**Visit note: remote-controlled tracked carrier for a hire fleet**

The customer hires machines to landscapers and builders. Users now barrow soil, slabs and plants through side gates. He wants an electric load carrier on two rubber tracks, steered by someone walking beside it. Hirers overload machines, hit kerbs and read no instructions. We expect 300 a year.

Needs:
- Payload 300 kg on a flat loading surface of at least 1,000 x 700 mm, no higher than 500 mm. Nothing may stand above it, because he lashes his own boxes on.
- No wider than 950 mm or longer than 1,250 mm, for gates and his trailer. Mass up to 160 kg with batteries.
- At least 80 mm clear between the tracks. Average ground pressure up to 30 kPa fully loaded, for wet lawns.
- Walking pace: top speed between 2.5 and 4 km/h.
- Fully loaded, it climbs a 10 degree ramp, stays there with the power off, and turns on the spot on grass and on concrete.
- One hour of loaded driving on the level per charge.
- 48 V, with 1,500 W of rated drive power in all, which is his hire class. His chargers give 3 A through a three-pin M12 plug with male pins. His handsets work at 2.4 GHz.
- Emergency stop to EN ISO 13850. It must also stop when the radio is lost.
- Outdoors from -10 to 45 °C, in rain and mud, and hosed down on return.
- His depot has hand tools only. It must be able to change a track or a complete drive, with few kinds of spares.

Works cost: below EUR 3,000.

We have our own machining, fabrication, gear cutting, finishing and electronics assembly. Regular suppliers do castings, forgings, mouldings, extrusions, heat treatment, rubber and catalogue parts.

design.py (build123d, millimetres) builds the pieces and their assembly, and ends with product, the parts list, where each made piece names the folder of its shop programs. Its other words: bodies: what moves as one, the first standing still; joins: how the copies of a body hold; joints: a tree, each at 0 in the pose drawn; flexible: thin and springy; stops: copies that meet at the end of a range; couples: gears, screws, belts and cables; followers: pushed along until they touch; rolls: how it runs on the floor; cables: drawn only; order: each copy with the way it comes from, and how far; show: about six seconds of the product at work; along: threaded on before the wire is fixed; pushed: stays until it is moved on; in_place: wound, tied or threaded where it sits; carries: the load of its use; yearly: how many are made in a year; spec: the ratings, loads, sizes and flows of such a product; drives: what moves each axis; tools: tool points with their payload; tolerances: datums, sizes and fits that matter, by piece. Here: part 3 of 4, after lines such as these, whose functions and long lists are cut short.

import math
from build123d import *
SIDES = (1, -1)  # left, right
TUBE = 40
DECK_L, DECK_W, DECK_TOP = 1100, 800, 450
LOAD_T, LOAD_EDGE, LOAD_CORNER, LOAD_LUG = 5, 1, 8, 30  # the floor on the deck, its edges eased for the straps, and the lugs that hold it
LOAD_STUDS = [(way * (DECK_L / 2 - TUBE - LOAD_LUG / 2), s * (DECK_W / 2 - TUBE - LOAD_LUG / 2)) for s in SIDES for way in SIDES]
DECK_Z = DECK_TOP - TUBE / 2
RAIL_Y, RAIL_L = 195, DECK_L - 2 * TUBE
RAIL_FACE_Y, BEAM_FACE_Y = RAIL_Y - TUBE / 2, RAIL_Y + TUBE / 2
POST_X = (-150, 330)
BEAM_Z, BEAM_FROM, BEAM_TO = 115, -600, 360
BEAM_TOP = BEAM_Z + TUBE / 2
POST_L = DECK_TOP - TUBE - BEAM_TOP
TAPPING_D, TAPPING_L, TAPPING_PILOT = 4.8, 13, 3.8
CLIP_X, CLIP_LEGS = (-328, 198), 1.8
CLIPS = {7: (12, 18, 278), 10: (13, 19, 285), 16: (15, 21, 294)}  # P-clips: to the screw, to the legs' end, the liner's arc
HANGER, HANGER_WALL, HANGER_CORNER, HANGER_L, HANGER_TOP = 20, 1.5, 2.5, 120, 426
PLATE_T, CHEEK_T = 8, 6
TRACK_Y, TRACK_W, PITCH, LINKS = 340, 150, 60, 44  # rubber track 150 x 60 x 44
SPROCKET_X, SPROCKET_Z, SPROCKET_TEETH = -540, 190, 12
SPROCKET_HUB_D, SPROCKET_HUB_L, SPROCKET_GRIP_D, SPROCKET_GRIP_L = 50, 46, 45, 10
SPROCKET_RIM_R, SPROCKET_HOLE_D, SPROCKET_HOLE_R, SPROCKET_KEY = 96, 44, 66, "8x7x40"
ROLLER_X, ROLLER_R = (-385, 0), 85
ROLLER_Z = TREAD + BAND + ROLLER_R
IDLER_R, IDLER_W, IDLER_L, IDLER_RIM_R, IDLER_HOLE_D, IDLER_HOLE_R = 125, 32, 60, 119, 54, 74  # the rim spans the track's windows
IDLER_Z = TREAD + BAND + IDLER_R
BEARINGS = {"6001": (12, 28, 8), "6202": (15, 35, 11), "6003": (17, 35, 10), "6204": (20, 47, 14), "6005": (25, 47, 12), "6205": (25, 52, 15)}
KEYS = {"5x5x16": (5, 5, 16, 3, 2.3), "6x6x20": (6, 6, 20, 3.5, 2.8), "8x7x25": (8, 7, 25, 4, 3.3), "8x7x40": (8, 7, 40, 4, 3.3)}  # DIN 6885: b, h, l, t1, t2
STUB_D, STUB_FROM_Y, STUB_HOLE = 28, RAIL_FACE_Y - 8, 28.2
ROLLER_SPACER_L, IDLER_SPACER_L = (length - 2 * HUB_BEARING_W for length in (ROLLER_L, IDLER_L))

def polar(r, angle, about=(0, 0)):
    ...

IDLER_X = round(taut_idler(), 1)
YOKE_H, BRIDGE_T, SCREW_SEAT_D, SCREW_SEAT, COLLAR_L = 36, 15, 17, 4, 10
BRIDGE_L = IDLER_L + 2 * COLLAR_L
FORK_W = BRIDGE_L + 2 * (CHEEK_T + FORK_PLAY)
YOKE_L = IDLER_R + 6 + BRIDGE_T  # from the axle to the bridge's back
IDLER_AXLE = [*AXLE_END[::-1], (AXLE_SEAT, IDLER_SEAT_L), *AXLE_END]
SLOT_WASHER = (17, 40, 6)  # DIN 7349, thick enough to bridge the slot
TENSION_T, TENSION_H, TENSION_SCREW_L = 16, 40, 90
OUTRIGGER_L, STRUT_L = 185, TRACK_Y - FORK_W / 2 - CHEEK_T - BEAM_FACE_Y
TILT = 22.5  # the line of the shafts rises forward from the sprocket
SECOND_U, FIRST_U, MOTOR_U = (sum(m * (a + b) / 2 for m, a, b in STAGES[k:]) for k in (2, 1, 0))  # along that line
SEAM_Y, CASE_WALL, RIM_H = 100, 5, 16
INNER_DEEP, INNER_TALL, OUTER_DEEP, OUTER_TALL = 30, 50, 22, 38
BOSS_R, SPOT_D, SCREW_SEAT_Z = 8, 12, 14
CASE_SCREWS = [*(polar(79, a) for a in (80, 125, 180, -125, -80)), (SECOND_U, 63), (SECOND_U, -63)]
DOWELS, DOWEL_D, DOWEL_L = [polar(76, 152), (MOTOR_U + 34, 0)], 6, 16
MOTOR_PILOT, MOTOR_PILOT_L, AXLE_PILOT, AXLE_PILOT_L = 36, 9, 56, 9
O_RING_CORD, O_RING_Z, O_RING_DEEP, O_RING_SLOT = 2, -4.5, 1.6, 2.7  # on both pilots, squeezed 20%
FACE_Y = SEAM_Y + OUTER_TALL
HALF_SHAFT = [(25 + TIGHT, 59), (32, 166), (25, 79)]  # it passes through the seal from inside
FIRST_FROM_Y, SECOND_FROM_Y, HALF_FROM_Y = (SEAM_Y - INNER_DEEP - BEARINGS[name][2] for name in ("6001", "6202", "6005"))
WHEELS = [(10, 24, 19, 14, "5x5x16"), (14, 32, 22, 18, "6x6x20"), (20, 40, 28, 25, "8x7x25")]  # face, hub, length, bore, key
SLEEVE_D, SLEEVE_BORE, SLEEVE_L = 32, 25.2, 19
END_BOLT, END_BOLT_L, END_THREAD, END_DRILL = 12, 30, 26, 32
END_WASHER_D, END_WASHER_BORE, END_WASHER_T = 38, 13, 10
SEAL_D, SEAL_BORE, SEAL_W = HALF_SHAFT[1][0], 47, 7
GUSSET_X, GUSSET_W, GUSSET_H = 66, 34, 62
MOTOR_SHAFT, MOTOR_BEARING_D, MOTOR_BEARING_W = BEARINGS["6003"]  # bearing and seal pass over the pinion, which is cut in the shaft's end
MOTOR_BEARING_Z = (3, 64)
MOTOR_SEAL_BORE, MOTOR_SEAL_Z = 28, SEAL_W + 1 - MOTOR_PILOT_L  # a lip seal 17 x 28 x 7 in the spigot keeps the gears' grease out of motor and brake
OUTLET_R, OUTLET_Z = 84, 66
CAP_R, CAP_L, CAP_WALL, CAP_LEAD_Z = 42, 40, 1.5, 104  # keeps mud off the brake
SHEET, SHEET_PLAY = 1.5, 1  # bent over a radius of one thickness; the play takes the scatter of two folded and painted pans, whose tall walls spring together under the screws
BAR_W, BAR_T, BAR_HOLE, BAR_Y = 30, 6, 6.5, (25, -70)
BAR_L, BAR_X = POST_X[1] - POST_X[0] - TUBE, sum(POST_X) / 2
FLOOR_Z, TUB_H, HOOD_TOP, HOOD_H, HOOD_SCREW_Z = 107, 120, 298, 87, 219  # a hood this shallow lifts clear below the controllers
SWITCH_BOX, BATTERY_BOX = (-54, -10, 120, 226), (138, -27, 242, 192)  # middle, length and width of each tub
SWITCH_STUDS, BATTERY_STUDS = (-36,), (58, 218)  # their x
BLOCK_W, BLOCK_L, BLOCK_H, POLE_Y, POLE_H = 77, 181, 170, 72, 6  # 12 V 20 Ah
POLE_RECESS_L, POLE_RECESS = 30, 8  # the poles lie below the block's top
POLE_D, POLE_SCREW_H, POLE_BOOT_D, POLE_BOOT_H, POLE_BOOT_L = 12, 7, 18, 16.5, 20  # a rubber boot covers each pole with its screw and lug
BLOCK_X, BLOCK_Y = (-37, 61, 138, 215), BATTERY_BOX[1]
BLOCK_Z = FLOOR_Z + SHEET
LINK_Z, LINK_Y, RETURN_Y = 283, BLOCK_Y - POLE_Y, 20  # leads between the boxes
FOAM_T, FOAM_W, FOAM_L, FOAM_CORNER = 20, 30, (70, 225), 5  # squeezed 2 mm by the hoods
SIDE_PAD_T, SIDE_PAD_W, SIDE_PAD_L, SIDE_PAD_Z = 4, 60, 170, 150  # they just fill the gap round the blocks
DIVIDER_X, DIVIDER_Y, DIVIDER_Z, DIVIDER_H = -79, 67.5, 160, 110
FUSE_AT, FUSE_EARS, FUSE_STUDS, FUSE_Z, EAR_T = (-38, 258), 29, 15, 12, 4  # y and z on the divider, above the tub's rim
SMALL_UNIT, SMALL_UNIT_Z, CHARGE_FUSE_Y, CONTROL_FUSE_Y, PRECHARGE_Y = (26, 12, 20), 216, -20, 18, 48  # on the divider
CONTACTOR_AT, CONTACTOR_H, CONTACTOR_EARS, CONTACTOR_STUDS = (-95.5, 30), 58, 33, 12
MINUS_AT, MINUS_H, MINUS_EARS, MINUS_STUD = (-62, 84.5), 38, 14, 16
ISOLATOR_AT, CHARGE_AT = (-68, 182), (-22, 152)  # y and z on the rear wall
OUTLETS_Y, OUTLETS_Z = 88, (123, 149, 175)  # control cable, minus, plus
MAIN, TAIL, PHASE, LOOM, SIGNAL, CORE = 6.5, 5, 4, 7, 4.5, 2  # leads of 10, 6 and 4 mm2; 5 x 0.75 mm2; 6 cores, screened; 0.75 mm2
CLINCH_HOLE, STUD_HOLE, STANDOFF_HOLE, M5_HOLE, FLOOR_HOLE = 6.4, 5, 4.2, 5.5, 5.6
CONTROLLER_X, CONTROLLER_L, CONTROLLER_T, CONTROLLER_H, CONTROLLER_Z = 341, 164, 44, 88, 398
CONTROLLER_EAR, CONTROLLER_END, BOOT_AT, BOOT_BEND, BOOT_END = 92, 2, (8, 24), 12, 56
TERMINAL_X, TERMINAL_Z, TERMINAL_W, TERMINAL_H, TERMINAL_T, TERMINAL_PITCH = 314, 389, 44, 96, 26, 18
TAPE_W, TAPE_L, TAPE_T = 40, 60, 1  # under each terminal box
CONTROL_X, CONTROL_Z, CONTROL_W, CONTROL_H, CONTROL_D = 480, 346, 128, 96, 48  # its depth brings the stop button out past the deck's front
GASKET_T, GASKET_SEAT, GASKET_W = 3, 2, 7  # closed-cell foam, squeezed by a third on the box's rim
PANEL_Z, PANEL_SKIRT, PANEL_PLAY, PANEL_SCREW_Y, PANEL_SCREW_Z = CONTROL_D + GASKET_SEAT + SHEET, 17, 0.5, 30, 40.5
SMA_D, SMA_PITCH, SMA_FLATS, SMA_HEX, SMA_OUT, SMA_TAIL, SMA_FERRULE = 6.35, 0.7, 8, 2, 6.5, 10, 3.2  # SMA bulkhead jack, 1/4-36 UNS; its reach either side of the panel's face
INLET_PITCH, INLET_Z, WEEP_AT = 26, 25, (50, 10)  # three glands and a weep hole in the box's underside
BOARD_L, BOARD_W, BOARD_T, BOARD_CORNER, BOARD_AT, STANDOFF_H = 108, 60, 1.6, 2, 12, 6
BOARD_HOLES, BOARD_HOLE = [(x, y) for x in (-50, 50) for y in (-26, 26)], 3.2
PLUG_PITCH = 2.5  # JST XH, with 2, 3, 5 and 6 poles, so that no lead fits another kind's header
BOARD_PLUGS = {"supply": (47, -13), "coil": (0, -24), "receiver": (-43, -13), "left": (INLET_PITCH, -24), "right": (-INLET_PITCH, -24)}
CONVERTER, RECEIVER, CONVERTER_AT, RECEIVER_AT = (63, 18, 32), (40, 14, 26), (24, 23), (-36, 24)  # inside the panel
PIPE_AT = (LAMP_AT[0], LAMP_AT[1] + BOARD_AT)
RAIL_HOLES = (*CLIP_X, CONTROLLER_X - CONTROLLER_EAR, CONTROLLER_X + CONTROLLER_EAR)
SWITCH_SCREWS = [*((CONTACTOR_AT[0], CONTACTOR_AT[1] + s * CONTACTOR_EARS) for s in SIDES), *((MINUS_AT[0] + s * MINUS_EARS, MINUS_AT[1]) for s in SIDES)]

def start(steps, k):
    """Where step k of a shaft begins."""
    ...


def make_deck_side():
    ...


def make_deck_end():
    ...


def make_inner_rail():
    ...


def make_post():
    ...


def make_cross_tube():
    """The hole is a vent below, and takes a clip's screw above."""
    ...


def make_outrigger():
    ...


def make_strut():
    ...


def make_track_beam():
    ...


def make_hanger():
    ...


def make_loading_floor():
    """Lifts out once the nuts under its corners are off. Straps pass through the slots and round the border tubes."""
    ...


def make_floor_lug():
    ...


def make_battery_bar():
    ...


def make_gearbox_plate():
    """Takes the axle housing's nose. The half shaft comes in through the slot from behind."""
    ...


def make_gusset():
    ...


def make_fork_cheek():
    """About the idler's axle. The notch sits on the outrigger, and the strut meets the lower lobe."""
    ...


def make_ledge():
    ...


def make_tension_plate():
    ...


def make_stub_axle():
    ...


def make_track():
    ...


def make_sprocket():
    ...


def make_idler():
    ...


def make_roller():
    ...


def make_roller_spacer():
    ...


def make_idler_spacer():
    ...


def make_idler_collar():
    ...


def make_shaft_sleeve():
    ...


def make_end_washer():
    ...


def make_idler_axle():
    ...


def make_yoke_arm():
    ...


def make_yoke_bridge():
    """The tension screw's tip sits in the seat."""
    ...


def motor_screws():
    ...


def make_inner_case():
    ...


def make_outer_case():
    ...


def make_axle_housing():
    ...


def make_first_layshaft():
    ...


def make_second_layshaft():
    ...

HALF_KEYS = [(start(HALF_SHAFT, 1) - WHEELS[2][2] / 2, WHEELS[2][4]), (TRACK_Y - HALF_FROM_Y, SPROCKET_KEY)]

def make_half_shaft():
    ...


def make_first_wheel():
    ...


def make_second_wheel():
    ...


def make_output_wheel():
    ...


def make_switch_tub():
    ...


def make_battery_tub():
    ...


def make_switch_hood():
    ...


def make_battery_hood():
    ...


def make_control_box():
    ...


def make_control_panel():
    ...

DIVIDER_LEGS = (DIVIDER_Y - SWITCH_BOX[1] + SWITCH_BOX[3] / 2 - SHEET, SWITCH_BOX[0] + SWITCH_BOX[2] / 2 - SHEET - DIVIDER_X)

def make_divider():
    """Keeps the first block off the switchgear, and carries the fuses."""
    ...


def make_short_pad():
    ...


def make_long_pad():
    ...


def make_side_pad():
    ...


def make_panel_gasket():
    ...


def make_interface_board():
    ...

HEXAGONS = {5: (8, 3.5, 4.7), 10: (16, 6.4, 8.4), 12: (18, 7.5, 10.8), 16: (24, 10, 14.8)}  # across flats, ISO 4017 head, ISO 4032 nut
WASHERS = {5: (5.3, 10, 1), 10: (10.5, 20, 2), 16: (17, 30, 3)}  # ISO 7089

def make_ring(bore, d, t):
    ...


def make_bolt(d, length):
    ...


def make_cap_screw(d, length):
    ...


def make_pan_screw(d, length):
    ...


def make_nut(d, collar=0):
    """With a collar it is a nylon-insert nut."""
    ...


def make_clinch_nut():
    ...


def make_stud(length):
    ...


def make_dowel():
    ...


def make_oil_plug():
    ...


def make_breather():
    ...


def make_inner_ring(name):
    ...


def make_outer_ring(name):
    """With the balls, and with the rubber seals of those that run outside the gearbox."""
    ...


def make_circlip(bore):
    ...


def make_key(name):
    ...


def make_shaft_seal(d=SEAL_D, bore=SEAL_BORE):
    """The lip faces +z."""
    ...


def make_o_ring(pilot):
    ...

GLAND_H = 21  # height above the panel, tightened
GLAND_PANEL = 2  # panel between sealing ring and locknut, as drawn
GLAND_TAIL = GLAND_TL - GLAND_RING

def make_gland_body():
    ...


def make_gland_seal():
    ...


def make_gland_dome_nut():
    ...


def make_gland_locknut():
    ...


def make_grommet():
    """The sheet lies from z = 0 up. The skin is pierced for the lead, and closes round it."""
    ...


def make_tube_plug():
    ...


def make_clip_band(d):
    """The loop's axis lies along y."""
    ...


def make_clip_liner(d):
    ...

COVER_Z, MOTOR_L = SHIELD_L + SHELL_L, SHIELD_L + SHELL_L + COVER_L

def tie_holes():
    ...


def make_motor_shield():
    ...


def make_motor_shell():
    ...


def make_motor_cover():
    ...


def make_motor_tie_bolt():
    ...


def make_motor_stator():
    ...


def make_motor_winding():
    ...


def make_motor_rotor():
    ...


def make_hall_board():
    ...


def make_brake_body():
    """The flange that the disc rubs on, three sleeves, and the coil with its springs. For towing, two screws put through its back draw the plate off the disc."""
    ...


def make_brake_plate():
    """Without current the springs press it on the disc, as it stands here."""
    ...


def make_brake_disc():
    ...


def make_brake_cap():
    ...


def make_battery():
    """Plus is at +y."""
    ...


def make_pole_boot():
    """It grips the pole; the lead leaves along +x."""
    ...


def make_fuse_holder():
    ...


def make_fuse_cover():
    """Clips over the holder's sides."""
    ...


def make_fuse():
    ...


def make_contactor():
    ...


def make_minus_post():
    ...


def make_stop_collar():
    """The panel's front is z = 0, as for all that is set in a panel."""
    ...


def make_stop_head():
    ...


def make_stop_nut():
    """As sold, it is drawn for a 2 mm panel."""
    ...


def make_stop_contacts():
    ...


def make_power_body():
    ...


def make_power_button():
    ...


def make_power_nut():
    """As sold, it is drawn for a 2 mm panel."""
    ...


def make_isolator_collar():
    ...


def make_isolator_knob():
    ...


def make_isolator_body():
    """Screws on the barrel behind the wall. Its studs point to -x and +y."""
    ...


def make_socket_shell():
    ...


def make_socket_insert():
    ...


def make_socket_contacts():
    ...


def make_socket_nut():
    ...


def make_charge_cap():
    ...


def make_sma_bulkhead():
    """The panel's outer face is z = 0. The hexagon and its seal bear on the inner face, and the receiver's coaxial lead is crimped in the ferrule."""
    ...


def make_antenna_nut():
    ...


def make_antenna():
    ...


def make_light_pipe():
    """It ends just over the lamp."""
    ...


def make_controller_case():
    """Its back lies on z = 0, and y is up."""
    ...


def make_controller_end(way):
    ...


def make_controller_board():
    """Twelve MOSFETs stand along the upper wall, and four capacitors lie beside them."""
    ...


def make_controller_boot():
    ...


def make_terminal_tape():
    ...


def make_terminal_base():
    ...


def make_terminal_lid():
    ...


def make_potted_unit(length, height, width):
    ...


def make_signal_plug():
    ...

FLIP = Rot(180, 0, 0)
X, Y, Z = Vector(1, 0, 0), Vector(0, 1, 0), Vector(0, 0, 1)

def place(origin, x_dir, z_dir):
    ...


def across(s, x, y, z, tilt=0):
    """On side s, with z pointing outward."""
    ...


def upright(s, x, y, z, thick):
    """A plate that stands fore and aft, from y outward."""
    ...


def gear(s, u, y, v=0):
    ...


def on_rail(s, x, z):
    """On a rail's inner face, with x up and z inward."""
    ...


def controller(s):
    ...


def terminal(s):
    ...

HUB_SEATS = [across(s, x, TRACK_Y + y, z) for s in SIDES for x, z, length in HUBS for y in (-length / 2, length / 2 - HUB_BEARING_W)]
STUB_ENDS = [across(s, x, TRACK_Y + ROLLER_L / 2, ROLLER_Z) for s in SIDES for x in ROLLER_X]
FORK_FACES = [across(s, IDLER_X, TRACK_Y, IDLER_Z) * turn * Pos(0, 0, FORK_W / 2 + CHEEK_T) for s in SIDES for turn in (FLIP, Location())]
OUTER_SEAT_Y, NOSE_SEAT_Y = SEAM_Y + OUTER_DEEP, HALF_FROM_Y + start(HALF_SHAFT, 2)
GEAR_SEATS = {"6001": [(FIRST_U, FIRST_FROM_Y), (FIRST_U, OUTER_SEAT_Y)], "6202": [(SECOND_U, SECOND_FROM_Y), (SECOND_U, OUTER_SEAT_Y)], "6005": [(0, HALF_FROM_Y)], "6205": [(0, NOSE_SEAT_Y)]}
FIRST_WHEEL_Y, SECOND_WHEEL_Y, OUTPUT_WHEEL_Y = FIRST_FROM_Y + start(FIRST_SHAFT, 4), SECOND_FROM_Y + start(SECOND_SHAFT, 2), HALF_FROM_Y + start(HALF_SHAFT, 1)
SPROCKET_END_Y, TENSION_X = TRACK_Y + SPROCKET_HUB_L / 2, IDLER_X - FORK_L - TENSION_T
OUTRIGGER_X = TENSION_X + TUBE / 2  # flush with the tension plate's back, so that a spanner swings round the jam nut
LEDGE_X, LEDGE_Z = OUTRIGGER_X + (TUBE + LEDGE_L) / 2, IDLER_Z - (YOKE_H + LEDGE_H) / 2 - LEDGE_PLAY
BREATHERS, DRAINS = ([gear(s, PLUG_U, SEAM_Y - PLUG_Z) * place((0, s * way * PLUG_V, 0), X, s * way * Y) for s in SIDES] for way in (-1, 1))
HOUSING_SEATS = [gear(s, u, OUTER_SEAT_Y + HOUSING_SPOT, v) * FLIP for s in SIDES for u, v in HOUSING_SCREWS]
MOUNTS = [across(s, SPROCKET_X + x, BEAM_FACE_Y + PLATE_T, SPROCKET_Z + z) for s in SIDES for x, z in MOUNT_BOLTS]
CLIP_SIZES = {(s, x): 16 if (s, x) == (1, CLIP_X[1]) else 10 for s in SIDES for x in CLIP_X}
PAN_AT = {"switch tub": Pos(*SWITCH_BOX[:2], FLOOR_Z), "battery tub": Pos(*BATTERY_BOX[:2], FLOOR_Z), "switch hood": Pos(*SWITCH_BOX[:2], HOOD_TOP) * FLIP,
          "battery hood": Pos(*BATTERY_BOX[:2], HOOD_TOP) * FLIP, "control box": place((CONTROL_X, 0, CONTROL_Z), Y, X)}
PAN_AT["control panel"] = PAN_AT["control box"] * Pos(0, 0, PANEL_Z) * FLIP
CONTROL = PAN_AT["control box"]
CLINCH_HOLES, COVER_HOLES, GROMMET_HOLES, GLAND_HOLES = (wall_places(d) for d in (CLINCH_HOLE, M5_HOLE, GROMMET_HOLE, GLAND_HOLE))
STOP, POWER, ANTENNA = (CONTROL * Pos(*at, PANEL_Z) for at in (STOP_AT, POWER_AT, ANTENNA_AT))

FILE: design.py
REAR_WALL_X = SWITCH_BOX[0] - SWITCH_BOX[2] / 2
ISOLATOR, CHARGE = place((REAR_WALL_X, *ISOLATOR_AT), Z, -X) * Rot(0, 0, 180), place((REAR_WALL_X, *CHARGE_AT), Y, -X)
FUSE = place((DIVIDER_X, *FUSE_AT), Z, -X)
CHARGE_FUSE, CONTROL_FUSE, PRECHARGE = (place((DIVIDER_X, y, SMALL_UNIT_Z), Z, -X) for y in (CHARGE_FUSE_Y, CONTROL_FUSE_Y, PRECHARGE_Y))
PLUS_POLES, MINUS_POLES = ([Pos(x, BLOCK_Y + way * (-1) ** k * POLE_Y, BLOCK_Z + BLOCK_H - POLE_RECESS) for k, x in enumerate(BLOCK_X)] for way in SIDES)
BOARD = CONTROL * Pos(0, BOARD_AT, STANDOFF_H)
STUDS = [(x, y) for x in SWITCH_STUDS + BATTERY_STUDS for y in BAR_Y]
SIGNAL_PLUGS, HALL_PLUGS = [(420, 115, 298), (400, -70, 330)], [(350, 96, 326), (135, -141, 399)]
LOOM_CLIP = place((POST_X[1], CLIPS[LOOM][0], BEAM_TOP), -Y, Z)


def keyed(s, u, y, d, key):
    return gear(s, u + d / 2 - KEYS[key][3], y) * Rot(0, 90, 0)


if __name__ == "__main__":
    deck_side, deck_end, inner_rail, post, cross_tube = make_deck_side(), make_deck_end(), make_inner_rail(), make_post(), make_cross_tube()
    track_beam, outrigger, strut, hanger, battery_bar = make_track_beam(), make_outrigger(), make_strut(), make_hanger(), make_battery_bar()
    gearbox_plate, gusset, fork_cheek, tension_plate, stub_axle = make_gearbox_plate(), make_gusset(), make_fork_cheek(), make_tension_plate(), make_stub_axle()
    ledge, slot_washer = make_ledge(), make_ring(*SLOT_WASHER)
    loading_floor, floor_lug, floor_stud = make_loading_floor(), make_floor_lug(), make_stud(25)
    track, sprocket, idler, roller, idler_axle = make_track(), make_sprocket(), make_idler(), make_roller(), make_idler_axle()
    roller_spacer, idler_spacer, idler_collar, shaft_sleeve = make_roller_spacer(), make_idler_spacer(), make_idler_collar(), make_shaft_sleeve()
    yoke_arm, yoke_bridge, inner_case, outer_case, axle_housing = make_yoke_arm(), make_yoke_bridge(), make_inner_case(), make_outer_case(), make_axle_housing()
    first_layshaft, second_layshaft, half_shaft, end_washer = make_first_layshaft(), make_second_layshaft(), make_half_shaft(), make_end_washer()
    first_wheel, second_wheel, output_wheel = make_first_wheel(), make_second_wheel(), make_output_wheel()
    switch_tub, battery_tub, switch_hood, battery_hood, divider = make_switch_tub(), make_battery_tub(), make_switch_hood(), make_battery_hood(), make_divider()
    control_box, control_panel, interface_board = make_control_box(), make_control_panel(), make_interface_board()
    short_pad, long_pad, side_pad, panel_gasket = make_short_pad(), make_long_pad(), make_side_pad(), make_panel_gasket()
    inner, outer = {name: make_inner_ring(name) for name in BEARINGS}, {name: make_outer_ring(name) for name in BEARINGS}
    key, washer = {name: make_key(name) for name in KEYS}, {d: make_ring(*sizes) for d, sizes in WASHERS.items()}
    band, liner = {d: make_clip_band(d) for d in CLIPS}, {d: make_clip_liner(d) for d in CLIPS}
    nose_circlip, shaft_seal, tube_plug = make_circlip(52), make_shaft_seal(), make_tube_plug()
    motor_o_ring, axle_o_ring, screw_ring, breather = make_o_ring(MOTOR_PILOT), make_o_ring(AXLE_PILOT), make_ring(8.2, 14, 1), make_breather()
    axle_nut, jam_nut, stud_nut, fuse_nut = make_nut(16, 4.8), make_nut(16), make_nut(5, 1.5), make_nut(5)
    tension_screw, end_bolt, mount_bolt = make_bolt(16, TENSION_SCREW_L), make_bolt(END_BOLT, END_BOLT_L), make_bolt(10, 25)
    case_screw, motor_screw, housing_screw, dowel = make_cap_screw(6, 25), make_cap_screw(6, 65), make_cap_screw(8, 25), make_dowel()
    first_shim, second_shim, oil_plug, plug_ring = make_ring(12, 18, 1), make_ring(15, 21, 1), make_oil_plug(), make_ring(10.2, 14, 1)
    tapping_screw, cover_screw, switchgear_screw, board_screw = make_pan_screw(TAPPING_D, TAPPING_L), make_pan_screw(5, 6), make_pan_screw(5, 12), make_pan_screw(3, 6)
    clinch_nut, stud, standoff, grommet = make_clinch_nut(), make_stud(16), make_ring(3, STANDOFF_HOLE, STANDOFF_H), make_grommet()
    shield, shell, cover, tie_bolt = make_motor_shield(), make_motor_shell(), make_motor_cover(), make_motor_tie_bolt()
    stator, winding, rotor, hall_board = make_motor_stator(), make_motor_winding(), make_motor_rotor(), make_hall_board()
    motor_inner, motor_outer, rotor_seal = make_inner_ring("6003"), make_outer_ring("6003"), make_shaft_seal(MOTOR_SHAFT, MOTOR_SEAL_BORE)
    brake_body, brake_plate, brake_disc, brake_cap = make_brake_body(), make_brake_plate(), make_brake_disc(), make_brake_cap()
    battery, fuse_holder, fuse, contactor, minus_post = make_battery(), make_fuse_holder(), make_fuse(), make_contactor(), make_minus_post()
    isolator_head, isolator_knob, isolator_body = make_isolator_collar(), make_isolator_knob(), make_isolator_body()
    stop_collar, stop_nut, stop_head, stop_contacts = make_stop_collar(), make_stop_nut(), make_stop_head(), make_stop_contacts()
    power_body, power_button, power_nut = make_power_body(), make_power_button(), make_power_nut()
    charge_socket, charge_insert, charge_contacts, charge_nut, charge_cap = make_socket_shell(), make_socket_insert(), make_socket_contacts(), make_socket_nut(), make_charge_cap()
    sma_bulkhead, antenna, antenna_nut = make_sma_bulkhead(), make_antenna(), make_antenna_nut()
    gland, gland_seal, gland_dome, gland_nut = make_gland_body(), make_gland_seal(), make_gland_dome_nut(), make_gland_locknut()
    controller_case, lead_end, blind_end = make_controller_case(), make_controller_end(1), make_controller_end(-1)
    controller_board, boot, terminal_base, terminal_lid = make_controller_board(), make_controller_boot(), make_terminal_base(), make_terminal_lid()
    converter, receiver, small_unit, signal_plug = make_potted_unit(*CONVERTER), make_potted_unit(*RECEIVER), make_potted_unit(*SMALL_UNIT), make_signal_plug()
    light_pipe, terminal_tape, pole_boot, fuse_stud, fuse_cover = make_light_pipe(), make_terminal_tape(), make_pole_boot(), make_stud(12), make_fuse_cover()
    assembly = Compound(children=[
        *[Pos(0, s * RAIL_Y, BEAM_Z) * track_beam for s in SIDES],  # Track beam
        *[place((x, 0, BEAM_Z), Y, X) * cross_tube for x in POST_X],  # Cross tube
        *[Pos(BAR_X, y, FLOOR_Z - BAR_T / 2) * battery_bar for y in BAR_Y],  # Battery bar
        *[across(s, x, STUB_FROM_Y, BEAM_Z) * stub_axle for s in SIDES for x in ROLLER_X],  # Stub axle
        *[upright(s, SPROCKET_X, BEAM_FACE_Y, SPROCKET_Z, PLATE_T) * gearbox_plate for s in SIDES],  # Gearbox plate
        *[place((SPROCKET_X + GUSSET_X + (1 + s) * CHEEK_T / 2, s * BEAM_FACE_Y, BEAM_TOP), -s * Y, -s * X) * gusset for s in SIDES],  # Gusset
        *[place((OUTRIGGER_X, s * (BEAM_FACE_Y + OUTRIGGER_L / 2), BEAM_Z), Y, Z) * outrigger for s in SIDES],  # Outrigger
        *[place((POST_X[1], s * (BEAM_FACE_Y + STRUT_L / 2), BEAM_Z), Y, X) * strut for s in SIDES],  # Strut
        *[upright(s, IDLER_X, TRACK_Y + y, IDLER_Z, CHEEK_T) * fork_cheek for s in SIDES for y in (-FORK_W / 2 - CHEEK_T, FORK_W / 2)],  # Fork cheek
        *[Pos(LEDGE_X, s * (TRACK_Y + way * (FORK_W - CHEEK_T) / 2), LEDGE_Z) * ledge for s in SIDES for way in SIDES[::-1]],  # Ledge
        *[place((TENSION_X, s * TRACK_Y, IDLER_Z), Y, X) * tension_plate for s in SIDES],  # Tension plate
        *[place((x, s * RAIL_Y, BEAM_TOP + POST_L / 2), Z, Y) * post for s in SIDES for x in POST_X],  # Post
        *[place((0, s * RAIL_Y, DECK_Z), X, s * Z) * inner_rail for s in SIDES],  # Inner rail
        *[place((s * (DECK_L - TUBE) / 2, 0, DECK_Z), -s * Y, Z) * deck_end for s in SIDES],  # Deck end
        *[place((0, s * (DECK_W - TUBE) / 2, DECK_Z), s * X, Z) * deck_side for s in SIDES],  # Deck side
        *[Pos(x, y, DECK_TOP - PLATE_T / 2) * floor_lug for x, y in LOAD_STUDS],  # Floor lug
        *[place(((RAIL_L - HANGER) / 2, s * (CONTROL_W + HANGER) / 2, HANGER_TOP - HANGER_L / 2), Z, X) * hanger for s in SIDES],  # Hanger
        CONTROL * control_box,  # Control box-1
        *[at * tube_plug for s in SIDES for at in (place((BEAM_FROM, s * RAIL_Y, BEAM_Z), Y, -X), place((BEAM_TO, s * RAIL_Y, BEAM_Z), Y, X), across(s, OUTRIGGER_X, BEAM_FACE_Y + OUTRIGGER_L, BEAM_Z))],  # Tube plug

        *[Pos(0, s * TRACK_Y) * track for s in SIDES],  # Track
        *[across(s, x, TRACK_Y, ROLLER_Z) * roller for s in SIDES for x in ROLLER_X],  # Roller

        *[across(s, x, TRACK_Y - ROLLER_SPACER_L / 2, ROLLER_Z) * roller_spacer for s in SIDES for x in ROLLER_X],  # Roller spacer
        *[across(s, IDLER_X, TRACK_Y, IDLER_Z) * idler for s in SIDES],  # Idler
        *[across(s, IDLER_X, TRACK_Y - IDLER_SPACER_L / 2, IDLER_Z) * idler_spacer for s in SIDES],  # Idler spacer
        *[across(s, IDLER_X, TRACK_Y + y, IDLER_Z) * idler_collar for s in SIDES for y in (-IDLER_L / 2 - COLLAR_L, IDLER_L / 2)],  # Idler collar
        *[across(s, IDLER_X, TRACK_Y - start(IDLER_AXLE, len(IDLER_AXLE)) / 2, IDLER_Z) * idler_axle for s in SIDES],  # Idler axle
        *[at * inner["6204"] for at in HUB_SEATS],  # Hub bearing inner
        *[at * outer["6204"] for at in HUB_SEATS],  # Hub bearing outer
        *[at * washer[16] for at in STUB_ENDS],  # Axle washer
        *[at * Pos(0, 0, WASHERS[16][2]) * axle_nut for at in STUB_ENDS],  # Axle nut
        *[at * slot_washer for at in FORK_FACES],  # Slot washer
        *[at * Pos(0, 0, SLOT_WASHER[2]) * axle_nut for at in FORK_FACES],  # Idler nut
        *[upright(s, IDLER_X, TRACK_Y + y, IDLER_Z, CHEEK_T) * yoke_arm for s in SIDES for y in (-BRIDGE_L / 2 - CHEEK_T, BRIDGE_L / 2)],  # Yoke arm
        *[place((IDLER_X - YOKE_L, s * TRACK_Y, IDLER_Z), Y, -X) * yoke_bridge for s in SIDES],  # Yoke bridge
        *[place((IDLER_X - YOKE_L + SCREW_SEAT - TENSION_SCREW_L, s * TRACK_Y, IDLER_Z), Y, -X) * tension_screw for s in SIDES],  # Tension screw
        *[place((TENSION_X, s * TRACK_Y, IDLER_Z), Y, -X) * jam_nut for s in SIDES],  # Jam nut
        *[gear(s, 0, TRACK_Y) * sprocket for s in SIDES],  # Sprocket
        *[keyed(s, 0, TRACK_Y, HALF_SHAFT[-1][0], SPROCKET_KEY) * key[SPROCKET_KEY] for s in SIDES],  # Sprocket key
        *[gear(s, 0, SPROCKET_END_Y) * end_washer for s in SIDES],  # End washer
        *[gear(s, 0, SPROCKET_END_Y + END_WASHER_T) * end_bolt for s in SIDES],  # End bolt, thread lock

        *[gear(s, 0, FACE_Y) * axle_housing for s in SIDES],  # Axle housing
        *[gear(s, 0, SEAM_Y) * outer_case for s in SIDES],  # Outer case
        *[gear(s, 0, SEAM_Y) * FLIP * inner_case for s in SIDES],  # Inner case
        *[gear(s, 0, HALF_FROM_Y) * half_shaft for s in SIDES],  # Half shaft
        *[gear(s, SECOND_U, SECOND_FROM_Y) * second_layshaft for s in SIDES],  # Second layshaft
        *[gear(s, FIRST_U, FIRST_FROM_Y) * first_layshaft for s in SIDES],  # First layshaft
        *[gear(s, 0, OUTPUT_WHEEL_Y) * FLIP * output_wheel for s in SIDES],  # Output wheel
        *[gear(s, SECOND_U, SECOND_WHEEL_Y) * FLIP * second_wheel for s in SIDES],  # Second wheel
        *[gear(s, FIRST_U, FIRST_WHEEL_Y) * first_wheel for s in SIDES],  # First wheel
        *[keyed(s, 0, HALF_FROM_Y + HALF_KEYS[0][0], *WHEELS[2][3:]) * key[WHEELS[2][4]] for s in SIDES],  # Output key
        *[keyed(s, SECOND_U, SECOND_WHEEL_Y - WHEELS[1][2] / 2, *WHEELS[1][3:]) * key[WHEELS[1][4]] for s in SIDES],  # Second key
        *[keyed(s, FIRST_U, FIRST_WHEEL_Y + WHEELS[0][2] / 2, *WHEELS[0][3:]) * key[WHEELS[0][4]] for s in SIDES],  # First key
        *[gear(s, 0, y - SLEEVE_L) * shaft_sleeve for s in SIDES for y in (OUTPUT_WHEEL_Y - WHEELS[2][2], SPROCKET_END_Y - SPROCKET_HUB_L)],  # Shaft sleeve
        *[gear(s, SECOND_U, SEAM_Y - INNER_DEEP) * second_shim for s in SIDES],  # Second shim
        *[gear(s, FIRST_U, FIRST_WHEEL_Y + WHEELS[0][2]) * first_shim for s in SIDES],  # First shim
        *[gear(s, *at) * inner["6001"] for s in SIDES for at in GEAR_SEATS["6001"]],  # First bearing inner
        *[gear(s, *at) * outer["6001"] for s in SIDES for at in GEAR_SEATS["6001"]],  # First bearing outer
        *[gear(s, *at) * inner["6202"] for s in SIDES for at in GEAR_SEATS["6202"]],  # Second bearing inner
        *[gear(s, *at) * outer["6202"] for s in SIDES for at in GEAR_SEATS["6202"]],  # Second bearing outer
        *[gear(s, *at) * inner["6005"] for s in SIDES for at in GEAR_SEATS["6005"]],  # Output bearing inner
        *[gear(s, *at) * outer["6005"] for s in SIDES for at in GEAR_SEATS["6005"]],  # Output bearing outer
        *[gear(s, *at) * inner["6205"] for s in SIDES for at in GEAR_SEATS["6205"]],  # Nose bearing inner
        *[gear(s, *at) * outer["6205"] for s in SIDES for at in GEAR_SEATS["6205"]],  # Nose bearing outer
        *[gear(s, 0, NOSE_SEAT_Y + BEARINGS["6205"][2] + 0.1) * nose_circlip for s in SIDES],  # Nose circlip
        *[gear(s, 0, FACE_Y + SEAL_W + 1 - AXLE_PILOT_L) * FLIP * shaft_seal for s in SIDES],  # Shaft seal
        *[gear(s, 0, FACE_Y + O_RING_Z) * axle_o_ring for s in SIDES],  # Pilot O-ring
        *[at * screw_ring for at in HOUSING_SEATS],  # Screw sealing ring
        *[at * Pos(0, 0, 1) * housing_screw for at in HOUSING_SEATS],  # Housing screw, thread lock
        *[gear(s, u, SEAM_Y - DOWEL_L / 2, v) * dowel for s in SIDES for u, v in DOWELS],  # Dowel
        *[gear(s, u, SEAM_Y - SCREW_SEAT_Z, v) * FLIP * case_screw for s in SIDES for u, v in CASE_SCREWS],  # Case screw
        *[gear(s, u, SEAM_Y - SCREW_SEAT_Z, v) * FLIP * motor_screw for s in SIDES for u, v in motor_screws()],  # Motor screw
        *[at * plug_ring for pair in zip(BREATHERS, DRAINS) for at in pair],  # Plug ring
        *[at * Pos(0, 0, 1) * breather for at in BREATHERS],  # Breather
        *[at * Pos(0, 0, 1) * oil_plug for at in DRAINS],  # Oil plug
        *[at * washer[10] for at in MOUNTS],  # Mount washer
        *[at * Pos(0, 0, WASHERS[10][2]) * mount_bolt for at in MOUNTS],  # Mount bolt, thread lock

        *[gear(s, MOTOR_U, FACE_Y) * shield for s in SIDES],  # Motor shield
        *[gear(s, MOTOR_U, FACE_Y) * shell for s in SIDES],  # Motor shell
        *[gear(s, MOTOR_U, FACE_Y) * cover for s in SIDES],  # Motor cover
        *[gear(s, MOTOR_U + u, FACE_Y, v) * tie_bolt for s in SIDES for u, v in tie_holes()],  # Motor tie bolt
        *[gear(s, MOTOR_U, FACE_Y) * stator for s in SIDES],  # Motor stator
        *[gear(s, MOTOR_U, FACE_Y) * winding for s in SIDES],  # Motor winding
        *[gear(s, MOTOR_U, FACE_Y) * hall_board for s in SIDES],  # Hall encoder board
        *[gear(s, MOTOR_U, FACE_Y) * rotor for s in SIDES],  # Motor rotor
        *[gear(s, MOTOR_U, FACE_Y + z) * motor_inner for s in SIDES for z in MOTOR_BEARING_Z],  # Rotor bearing inner
        *[gear(s, MOTOR_U, FACE_Y + z) * motor_outer for s in SIDES for z in MOTOR_BEARING_Z],  # Rotor bearing outer
        *[gear(s, MOTOR_U, FACE_Y + MOTOR_SEAL_Z) * FLIP * rotor_seal for s in SIDES],  # Rotor shaft seal
        *[gear(s, MOTOR_U, FACE_Y) * brake_body for s in SIDES],  # Brake body
        *[gear(s, MOTOR_U, FACE_Y) * brake_plate for s in SIDES],  # Brake plate
        *[gear(s, MOTOR_U, FACE_Y) * brake_disc for s in SIDES],  # Brake disc
        *[gear(s, MOTOR_U, FACE_Y) * brake_cap for s in SIDES],  # Brake cap
        *[gear(s, MOTOR_U, FACE_Y + O_RING_Z) * motor_o_ring for s in SIDES],  # Spigot O-ring

        PAN_AT["switch tub"] * switch_tub,  # Switch tub-1
        PAN_AT["battery tub"] * battery_tub,  # Battery tub-1
        PAN_AT["switch hood"] * switch_hood,  # Switch hood-1
        PAN_AT["battery hood"] * battery_hood,  # Battery hood-1
        PAN_AT["control panel"] * control_panel,  # Control panel-1
        CONTROL * Pos(0, 0, PANEL_Z - SHEET - GASKET_T) * panel_gasket,  # Panel gasket-1
        place((DIVIDER_X, DIVIDER_Y - DIVIDER_LEGS[0], DIVIDER_Z), Y, X) * divider,  # Divider-1
        Pos(BLOCK_X[0], BLOCK_Y, HOOD_TOP - SHEET - FOAM_T) * short_pad,  # Short pad-1
        Pos(BLOCK_X[2], BLOCK_Y, HOOD_TOP - SHEET - FOAM_T) * long_pad,  # Long pad-1
        *[place(Vector(*BATTERY_BOX[:2], SIDE_PAD_Z) - way * (size / 2 - SHEET), Z.cross(way), way) * side_pad for axis, size in zip((X, Y), BATTERY_BOX[2:]) for way in (axis, -axis)],  # Side pad
        *[Pos(x, y, BLOCK_Z) * FLIP * stud for x, y in STUDS],  # Stud
        *[Pos(x, y, FLOOR_Z - BAR_T) * FLIP * washer[5] for x, y in STUDS],  # Stud washer
        *[Pos(x, y, FLOOR_Z - BAR_T - WASHERS[5][2]) * FLIP * stud_nut for x, y in STUDS],  # Stud nut
        *[at * Pos(0, 0, -SHEET) * FLIP * clinch_nut for at in CLINCH_HOLES],  # Clinch nut
        *[at * cover_screw for at in COVER_HOLES],  # Cover screw, thread lock
        *[at * FLIP * grommet for at in GROMMET_HOLES],  # Grommet
        *[at * gland for at in GLAND_HOLES],  # Cable gland
        *[at * gland_seal for at in GLAND_HOLES],  # Gland seal
        *[at * gland_dome for at in GLAND_HOLES],  # Gland dome nut
        *[at * Pos(0, 0, GLAND_PANEL - SHEET) * gland_nut for at in GLAND_HOLES],  # Gland nut
        *[Pos(x, BLOCK_Y, BLOCK_Z) * Rot(0, 0, 180 * k) * battery for k, x in enumerate(BLOCK_X)],  # Battery
        *[at * Rot(0, 0, 180) * pole_boot for at in PLUS_POLES],  # Plus boot
        *[at * Rot(0, 0, 180 * (at is MINUS_POLES[-1])) * pole_boot for at in MINUS_POLES],  # Minus boot
        *[FUSE * Pos(0, s * FUSE_EARS, -SHEET) * fuse_stud for s in SIDES],  # Divider stud
        FUSE * fuse_holder,  # Fuse holder-1
        *[FUSE * Pos(0, s * FUSE_EARS, EAR_T) * stud_nut for s in SIDES],  # Holder nut
        FUSE * Pos(0, 0, FUSE_Z) * fuse,  # Main fuse-1
        *[FUSE * Pos(0, s * FUSE_STUDS, FUSE_Z + 1) * fuse_nut for s in SIDES],  # Fuse nut
        FUSE * fuse_cover,  # Fuse cover-1
        CHARGE_FUSE * small_unit,  # Charge fuse-1
        CONTROL_FUSE * small_unit,  # Control fuse-1
        PRECHARGE * small_unit,  # Precharge resistor-1
        Pos(*CONTACTOR_AT, BLOCK_Z) * Rot(0, 0, 90) * contactor,  # Contactor-1
        Pos(*MINUS_AT, BLOCK_Z) * minus_post,  # Minus post-1
        *[Pos(x, y, BLOCK_Z + EAR_T) * switchgear_screw for x, y in SWITCH_SCREWS],  # Switchgear screw
        *[Pos(x, y, FLOOR_Z) * FLIP * stud_nut for x, y in SWITCH_SCREWS],  # Switchgear nut
        ISOLATOR * isolator_head,  # Isolator collar-1
        ISOLATOR * isolator_knob,  # Isolator knob-1
        ISOLATOR * isolator_body,  # Isolator switch-1
        CHARGE * charge_socket,  # Charge socket-1
        CHARGE * charge_insert,  # Charge socket insert-1
        CHARGE * charge_contacts,  # Charge socket contacts-1
        CHARGE * Pos(0, 0, 2 - SHEET) * charge_nut,  # Charge socket nut-1
        CHARGE * charge_cap,  # Charge socket cap-1

        *[controller(s) * controller_case for s in SIDES],  # Controller case
        *[controller(s) * lead_end for s in SIDES],  # Controller lead end
        *[controller(s) * blind_end for s in SIDES],  # Controller blind end
        *[controller(s) * controller_board for s in SIDES],  # Controller driver board
        *[controller(s) * boot for s in SIDES],  # Controller boot
        *[on_rail(s, x, DECK_Z) * Pos(0, 0, CONTROLLER_END) * tapping_screw for s in SIDES for x in RAIL_HOLES[2:]],  # Controller screw
        *[terminal(s) * terminal_tape for s in SIDES],  # Terminal tape
        *[terminal(s) * terminal_base for s in SIDES],  # Terminal block
        *[terminal(s) * terminal_lid for s in SIDES],  # Terminal lid
        *[on_rail(s, x, DECK_Z - CLIPS[d][0]) * band[d] for (s, x), d in CLIP_SIZES.items() if d == 10],  # Clip
        *[on_rail(s, x, DECK_Z - CLIPS[d][0]) * liner[d] for (s, x), d in CLIP_SIZES.items() if d == 10],  # Clip liner
        on_rail(1, CLIP_X[1], DECK_Z - CLIPS[16][0]) * band[16],  # Large clip-1
        on_rail(1, CLIP_X[1], DECK_Z - CLIPS[16][0]) * liner[16],  # Large clip liner-1
        LOOM_CLIP * band[LOOM],  # Small clip-1
        LOOM_CLIP * liner[LOOM],  # Small clip liner-1
        *[at * Pos(0, 0, CLIP_LEGS) * tapping_screw for at in (*(on_rail(s, x, DECK_Z) for s, x in CLIP_SIZES), LOOM_CLIP * Pos(CLIPS[LOOM][0], 0))],  # Clip screw
        *[Pos(at) * signal_plug for at in SIGNAL_PLUGS],  # Signal plug
        *[Pos(at) * Rot(0, 90, 0) * signal_plug for at in HALL_PLUGS],  # Hall plug

        *[CONTROL * Pos(x, y + BOARD_AT) * standoff for x, y in BOARD_HOLES],  # Standoff
        BOARD * interface_board,  # Interface board-1
        *[BOARD * Pos(x, y, BOARD_T) * board_screw for x, y in BOARD_HOLES],  # Board screw
        CONTROL * Pos(*CONVERTER_AT, PANEL_Z - SHEET) * FLIP * converter,  # Converter-1
        CONTROL * Pos(*RECEIVER_AT, PANEL_Z - SHEET) * FLIP * receiver,  # Radio receiver-1
        STOP * stop_collar,  # Stop button collar-1
        STOP * stop_head,  # Stop button head-1
        STOP * Pos(0, 0, 2 - SHEET) * stop_nut,  # Stop button nut-1
        STOP * stop_contacts,  # Stop button contacts-1
        POWER * power_body,  # Power switch body-1
        POWER * power_button,  # Power switch button-1
        POWER * Pos(0, 0, 2 - SHEET) * power_nut,  # Power switch nut-1
        CONTROL * Pos(*PIPE_AT, PANEL_Z) * light_pipe,  # Light pipe-1
        ANTENNA * sma_bulkhead,  # SMA bulkhead-1
        ANTENNA * antenna_nut,  # Antenna nut-1
        ANTENNA * Pos(0, 0, SMA_HEX) * antenna,  # Antenna-1

        Pos(0, 0, DECK_TOP) * loading_floor,  # Loading floor-1
        *[Pos(x, y, DECK_TOP + LOAD_T) * FLIP * floor_stud for x, y in LOAD_STUDS],  # Floor stud
        *[Pos(x, y, DECK_TOP - PLATE_T) * FLIP * washer[5] for x, y in LOAD_STUDS],  # Floor washer
        *[Pos(x, y, DECK_TOP - PLATE_T - WASHERS[5][2]) * FLIP * stud_nut for x, y in LOAD_STUDS],  # Floor nut
    ])


# ================================================================ the harness
def cable(d, colour, *points):
    """Three more numbers after a point give the way in which the cable runs there."""
    through = []
    for k, point in enumerate(points):
        before, here, after = (Vector(*points[n][:3]) for n in (max(k - 1, 0), k, min(k + 1, len(points) - 1)))
        way = Vector(*point[3:]) if point[3:] else sum(((b - a).normalized() for a, b in ((before, here), (here, after)) if a != b), Vector())
        through.append(["frame", [round(n, 1) for n in here], [round(n, 2) for n in way.normalized()]])
    return {"d": d, "finish": COLOURS[colour] + " plastic", "through": through}


def sided(s, *points):
    return [(p[0], s * p[1], p[2], *((p[3], s * p[4], p[5]) if p[3:] else ())) for p in points]


def in_control(x, y, z, *way):
    """A point given in the control box's own axes."""
    return (CONTROL_X + z, x, CONTROL_Z + y, *((way[2], way[0], way[1]) if way else ()))


COLOURS = {"red": "#e0454b", "black": "#1c1c1e", "blue": "#2f5fb0", "green": "#3f8f55", "yellow": "#d8c850", "orange": "#d9782a", "grey": "#8a8c90", "white": "#e8e8e4"}
AHEAD, ASTERN, LEFT, RIGHT, RISE, FALL = (1, 0, 0), (-1, 0, 0), (0, 1, 0), (0, -1, 0), (0, 0, 1), (0, 0, -1)
POLE_Z, FAR_POLE, NEAR_POLE = BLOCK_Z + BLOCK_H - POLE_RECESS + POLE_H + MAIN / 2, BLOCK_Y + POLE_Y, BLOCK_Y - POLE_Y
POSTS_Z = [TERMINAL_Z + k * TERMINAL_PITCH for k in (2, 1, 0, -1, -2)]  # three phases, plus, minus
POST_Y = RAIL_FACE_Y - CONTROLLER_T - TAPE_T
TUB_FRONT, HOOD_GAP = SWITCH_BOX[0] + SWITCH_BOX[2] / 2, (SWITCH_BOX[0] + SWITCH_BOX[2] / 2, BATTERY_BOX[0] - BATTERY_BOX[2] / 2)
STUD_Z, COIL_Y, COIL_Z = BLOCK_Z + CONTACTOR_H + 7, CONTACTOR_AT[1] + CONTACTOR_EARS - 3, BLOCK_Z + 22
IN_STUD, OUT_STUD = ((CONTACTOR_AT[0], CONTACTOR_AT[1] + way * CONTACTOR_STUDS, STUD_Z) for way in (-1, 1))
MINUS_LUGS, FUSE_X, ISOLATOR_X = (*MINUS_AT, OUTLETS_Z[1]), DIVIDER_X - FUSE_Z - 4.5, REAR_WALL_X + 14
LUG = 21  # a main lead runs straight from its stud for the length of its lug
OUTLET_X, OUTLET_RISE = polar(MOTOR_U + OUTLET_R, TILT, (SPROCKET_X, SPROCKET_Z))
CLIP_AT = {key: (RAIL_FACE_Y - d / 2 - 2.3, DECK_Z - CLIPS[d][0] + (d - 10) / 2) for key, d in CLIP_SIZES.items()}  # the sleeve's y and z
TAB_Z, UNIT_Z = PANEL_Z - 31, PANEL_Z - SHEET - 7  # in the control box: the buttons' tabs, the leads of converter and receiver


def boot_end(s, dx=0, dz=0):
    return CONTROLLER_X + s * (CONTROLLER_L / 2 + CONTROLLER_END + BOOT_BEND + 2) + dx, RAIL_FACE_Y - BOOT_END, CONTROLLER_Z + BOOT_AT[0] + dz


def board_plug(name, pin=0):
    x, y = BOARD_PLUGS[name]
    return in_control(x + pin * PLUG_PITCH, y + BOARD_AT, STANDOFF_H + BOARD_T + 7, 0, 0, -1)


def inlet(k, inside):
    """Up through a gland of the control box, and so far on."""
    return [in_control(k * INLET_PITCH, y - CONTROL_H / 2, INLET_Z, 0, 1, 0) for y in (-GLAND_H - 3, GLAND_TAIL + inside)]


def outlet(k):
    return [(TUB_FRONT + x, OUTLETS_Y, OUTLETS_Z[k], *AHEAD) for x in (-GLAND_TAIL - 3, GLAND_H + 3)]


def terminal_post(s, k, y=18):
    """Into the terminal box from behind."""
    return [(TERMINAL_X - x, s * (POST_Y - y), POSTS_Z[k], *AHEAD) for x in (TERMINAL_W / 2 + 2, 3)]


def sleeve_way(s):
    """From the motor's outlet through both clips."""
    (rear_y, rear_z), (y, z) = (CLIP_AT[s, x] for x in CLIP_X)
    sag = [(-236, 165, 403), (-128, 165, 363), (-54, 165, 349), (57, 165, 372), (125, 165, 401)] if s > 0 else [(-200, 166, 411), (-60, 166, 405), (80, 166, 411)]
    return [(OUTLET_X, FACE_Y + OUTLET_Z, OUTLET_RISE, *RIGHT), (OUTLET_X - 6, 165, OUTLET_RISE + 16), (-370, 150, 341), (-420, 150, 343), (-461, 158, 380),
            (CLIP_X[0] - 7, rear_y, rear_z, *AHEAD), (CLIP_X[0] + 9, rear_y, rear_z, *AHEAD), *sag, (CLIP_X[1] - 9, y, z, *AHEAD), (CLIP_X[1] + 7, y, z, *AHEAD)]


def drive_cables(s):
    y, z = CLIP_AT[s, CLIP_X[1]]
    found = [cable(10, "red", *sided(s, *sleeve_way(s)))]
    for k, (colour, post_z) in enumerate(zip(("blue", "green", "yellow", "red", "black"), POSTS_Z)):
        d, spread = PHASE if k < 3 else TAIL, 2.4 * (k - 2)
        if k < 3:
            found.append(cable(d, colour, *sided(s, (CLIP_X[1], y, z + 1.5 - 1.5 * k, *AHEAD), (CLIP_X[1] + 7, y, z + 1.5 - 1.5 * k, *AHEAD), *([] if s > 0 else [(229, 144 - 4 * k, 428 - 3 * k), (246, 100 - k, post_z + 4)]), (TERMINAL_X - 30, POST_Y - 18, post_z, *AHEAD), (TERMINAL_X - 3, POST_Y - 18, post_z, *AHEAD))))
        x, boot_y, boot_z = boot_end(s, 0, -spread)
        loop = [(x - s * 24, 92 - 2 * k, (3 * boot_z + post_z) / 4)] if s > 0 else [(x + 20, 101 - k / 2, boot_z + 0.3 * (post_z - boot_z), 1, 0.1, (post_z - boot_z) / 22)]
        found.append(cable(d, colour, *sided(s, (x, boot_y, boot_z, *RIGHT), *loop, (TERMINAL_X + s * 24, POST_Y - 12, post_z, -s, 0, 0), (TERMINAL_X + s * 3, POST_Y - 12, post_z, -s, 0, 0))))
    return [*found, enable_lead(s)]


def enable_lead(s):
    """From the controller's boot to the plus post of its terminal box"""
    (x, y, z), post_z = boot_end(s, -s * 4, -5), POSTS_Z[3] + 4
    loop = (x - 20, 96, z - 3) if s > 0 else (x + 18, 108, z - 8, 1, 0.1, -1.3)
    return cable(CORE, "red", *sided(s, (x, y, z, *RIGHT), loop, *((TERMINAL_X + s * reach, POST_Y - 9, post_z, -s, 0, 0) for reach in (24, 1))))


def feed_cables():
    """One pair runs to the left terminal box, and on to the right one ahead of the battery hood."""
    starts = [[(*OUT_STUD, *LEFT), (CONTACTOR_AT[0], OUTLETS_Y - 22, STUD_Z, *LEFT), (CONTACTOR_AT[0] + 22, OUTLETS_Y, OUTLETS_Z[2], *AHEAD)], [(*MINUS_LUGS, *AHEAD)]]
    found = []
    for k, begin in enumerate(starts):
        dy, z = MAIN * (k - 0.5), POSTS_Z[3 + k]
        way = [(100, 112 + dy, 196 - 14 * k), (146 + 2 * dy, 140, 262), (152 + 2 * dy, 155, 364), *((CLIP_X[1] + x, CLIP_AT[1, CLIP_X[1]][0] + dy, DECK_Z - CLIPS[16][0] - 3.5, *AHEAD) for x in (-7, 7)), (242, 137 + dy, 400 - 8 * k)]
        found += [cable(MAIN, "black", *begin, *outlet(2 - k), *way, *terminal_post(1, 3 + k)),
                  cable(MAIN, "black", *((*at[:3], *ASTERN) for at in terminal_post(1, 3 + k, 11)[::-1]), (269, POST_Y - 32, z - 5, *RIGHT), (269, 39 - POST_Y, z - 5, *RIGHT), *terminal_post(-1, 3 + k))]
    return found


def control_cable():
    """Five cores from the switch tub to the control box, by the clip on the front cross tube."""
    clip = [(POST_X[1] + x, CLIPS[LOOM][0], BEAM_TOP + LOOM / 2 + 2.3, *AHEAD) for x in (-14, 14)]
    return cable(LOOM, "black", *outlet(0), (110, 86, 138), (168, 84, 225), (228, 84, 274, *AHEAD), (278, 68, 228), (286, 28, 170), *clip, (440, 6, 175), *inlet(0, 3))


def tub_core(k, colour, *points):
    """One of those cores, as far as the cable's sheath."""
    dy, dz = polar(2.2, 72 * k)
    return cable(CORE, colour, *points, (TUB_FRONT - GLAND_TAIL - 3, OUTLETS_Y + dy, OUTLETS_Z[0] + dz, *AHEAD))


def box_core(k, colour, *points):
    dx, dz = polar(2.2, 72 * k)
    return cable(CORE, colour, in_control(dx, GLAND_TAIL + 3 - CONTROL_H / 2, INLET_Z + dz, 0, 1, 0), *points)


def signal_cables(s):
    (x, y, z), name = SIGNAL_PLUGS[s < 0], "left" if s > 0 else "right"
    boot = boot_end(s, s * 5)
    to_plug = [(boot[0] + 2, 98, 385), (x + 8, abs(y) - 8, z + 50)] if s > 0 else [(boot[0] + 10, 84, 392), (290, 62, 388), (345, 66, 385), (385, 70, 378)]
    to_box = [(x + 20, y, z - 40), (x + 40, y, z - 10), (462, 108, 375), (476, 86, 392), (468, 70, 350), (466, 50, 280), (486, 32, 248)] if s > 0 else [(x + 22, y + 8, z - 62), (478, -34, 244)]
    return [cable(SIGNAL, "black", *sided(s, (*boot, *RIGHT), *to_plug, (x, abs(y), z + 18, *FALL))),
            cable(SIGNAL, "black", (x, y, z - 18, *FALL), *to_box, *inlet(s, 0), in_control(s * INLET_PITCH, -26, 28.6, 0, 1, 0), board_plug(name))]


def brake_cables(s):
    """Two cores from the brake to the motor's outlet, and from there inside the sleeve to the green plug."""
    on_motor = lambda u, y, du, dy: (*gear(s, MOTOR_U + u, FACE_Y + y).position, *(gear(s, du, dy).position - gear(s, 0, 0).position))
    plug_x, plug_y, plug_z = SIGNAL_PLUGS[s < 0]
    way = [(238, 150, 380), (280, 125, 330), (345, 114, 326), (395, 116, 342)] if s > 0 else [(224, 164, 394), (250, 150, 350), (295, 130, 330), (345, 100, 338), (380, 76, 366)]
    return [cable(3, "black", on_motor(CAP_R - CAP_WALL, CAP_LEAD_Z, 1, 0), on_motor(OUTLET_R - 14, CAP_LEAD_Z, 1, 0), on_motor(OUTLET_R, COVER_Z + 12, 0, -1)),
            cable(3, "black", *sided(s, *sleeve_way(s), *way, (plug_x - 4, abs(plug_y), plug_z + 18, *FALL)))]


def hall_cables(s):
    """The lead leaves the motor's sleeve at the front clip on the left, at the rear clip on the right, and plugs into the controller's."""
    (y, z), (x, boot_y, boot_z), (plug_x, plug_y, plug_z) = CLIP_AT[s, CLIP_X[1]], boot_end(s, -s * 5), HALL_PLUGS[s < 0]
    before = [(CLIP_X[1], y - 2, z, *AHEAD), (CLIP_X[1] + 10, y - 2, z, *AHEAD), (238, 130, 392), (275, 102, 340)] if s > 0 else \
             [(CLIP_X[0], y - 2, z, *AHEAD), (CLIP_X[0] + 14, y - 2, z, *AHEAD), (-190, 152, 398), (-111, 140, 345), (-48, 140, 321), (14, 140, 342), (75, 143, 390)]
    after = [(415, 92, 355), (x, 98, 392)] if s > 0 else [(185, 134, 402), (216, 108, 402), (x - 12, 100, 404)]
    return [cable(3, "black" if s > 0 else "white", *sided(s, *way))
            for way in ([*before, (plug_x - 18, abs(plug_y), plug_z, *AHEAD)], [(plug_x + 18, abs(plug_y), plug_z, *AHEAD), *after, (x, boot_y, boot_z, *LEFT)])]


def tab(at, dx=0, dy=0, *way):
    return in_control(at[0] + dx, at[1] + dy, TAB_Z, *way)


def small_unit_lead(y, way):
    """At the underside of a unit on the divider."""
    return DIVIDER_X - SMALL_UNIT[1] / 2, y, SMALL_UNIT_Z - SMALL_UNIT[0] / 2, *way


def converter_lead(x, way):
    return in_control(x, CONVERTER_AT[1] - CONVERTER[2] / 2, UNIT_Z, 0, way, 0)


FUSE_NUT_R = HEXAGONS[5][0] / 2
FUSE_IN, FUSE_OUT = ((FUSE_X, FUSE_AT[0] + way * (FUSE_STUDS + FUSE_NUT_R), FUSE_AT[1]) for way in SIDES)
SOCKET_X, ISOLATOR_IN_Y, ISOLATOR_OUT_Z = REAR_WALL_X + 18, ISOLATOR_AT[0] - 26, ISOLATOR_AT[1] + 26

CABLES = [
    *(cable(MAIN, "black", (a + 4, y, POLE_Z, *AHEAD), *([] if k else [(a + POLE_BOOT_L, y, POLE_Z, *AHEAD), *((x, y, LINK_Z, *AHEAD) for x in HOOD_GAP), (b - POLE_BOOT_L, y, POLE_Z, *AHEAD)]), (b - 4, y, POLE_Z, *AHEAD))
      for k, (a, b, y) in enumerate(zip(BLOCK_X, BLOCK_X[1:], (NEAR_POLE, FAR_POLE, NEAR_POLE)))),
    cable(MAIN, "black", *((BLOCK_X[3] - x, FAR_POLE, POLE_Z, *ASTERN) for x in (4, POLE_BOOT_L)), (140, RETURN_Y, LINK_Z, *ASTERN), (1, RETURN_Y, LINK_Z, *ASTERN), (-20, 41, LINK_Z, *LEFT), (-20, 55, LINK_Z, *LEFT),
          (-20, 76, 262, *FALL), (-20, 76, 173, *FALL), (-41, 78, 152, -1, 0.25, 0), (*MINUS_AT, 152, -1, 0.3, 0)),
    cable(MAIN, "red", (BLOCK_X[0] - 4, FAR_POLE, POLE_Z, *ASTERN), (-72, FAR_POLE, POLE_Z, *ASTERN), (FUSE_X, 21, 273, 0, -1, -0.4), (FUSE_X, FUSE_IN[1] + LUG - FUSE_NUT_R, FUSE_AT[1] + 4, 0, -1, -0.2), (*FUSE_IN, 0, -1, -0.2)),
    cable(MAIN, "red", (*FUSE_OUT, *RIGHT), (FUSE_X, FUSE_OUT[1] - LUG + FUSE_NUT_R, FUSE_AT[1], *RIGHT), (-97, ISOLATOR_IN_Y, FUSE_AT[1] - 20, *FALL), *((ISOLATOR_X, ISOLATOR_IN_Y, ISOLATOR_AT[1] + z, *FALL) for z in (LUG, 0))),
    cable(MAIN, "red", *((ISOLATOR_X, ISOLATOR_AT[0] + y, ISOLATOR_OUT_Z, *LEFT) for y in (0, LUG)), (-97.5, -25, 191, 0, 1, -1.9), (CONTACTOR_AT[0], IN_STUD[1] - LUG, STUD_Z, *LEFT), (*IN_STUD, *LEFT)),
    *feed_cables(), control_cable(),
    cable(CORE, "red", (FUSE_X - 4, FUSE_OUT[1], FUSE_AT[1] - 2, *RIGHT), (FUSE_X - 4, -68, 250), (-90, -62, 236), (-85, -40, 238), (-85, CHARGE_FUSE_Y, SMALL_UNIT_Z + SMALL_UNIT[0] / 2, *FALL)),
    cable(CORE, "red", small_unit_lead(CHARGE_FUSE_Y, FALL), (-85, CHARGE_FUSE_Y, 164, *FALL), (SOCKET_X, CHARGE_AT[0] + 2, CHARGE_AT[1] + 2, *ASTERN)),
    cable(CORE, "black", (SOCKET_X, CHARGE_AT[0] - 2, CHARGE_AT[1] + 2, *AHEAD), (-84, -20, 146), (-80, -2, 140, *LEFT), (-80, 60, 140, *LEFT), (-74, 77, 147), (*MINUS_LUGS, 1, 0.5, 0)),
    cable(CORE, "red", (*IN_STUD[:2], STUD_Z + 3, *AHEAD), small_unit_lead(CONTROL_FUSE_Y - 5, RISE)),
    cable(CORE, "red", small_unit_lead(PRECHARGE_Y - 5, FALL), (*OUT_STUD[:2], STUD_Z + 3, *ASTERN)),
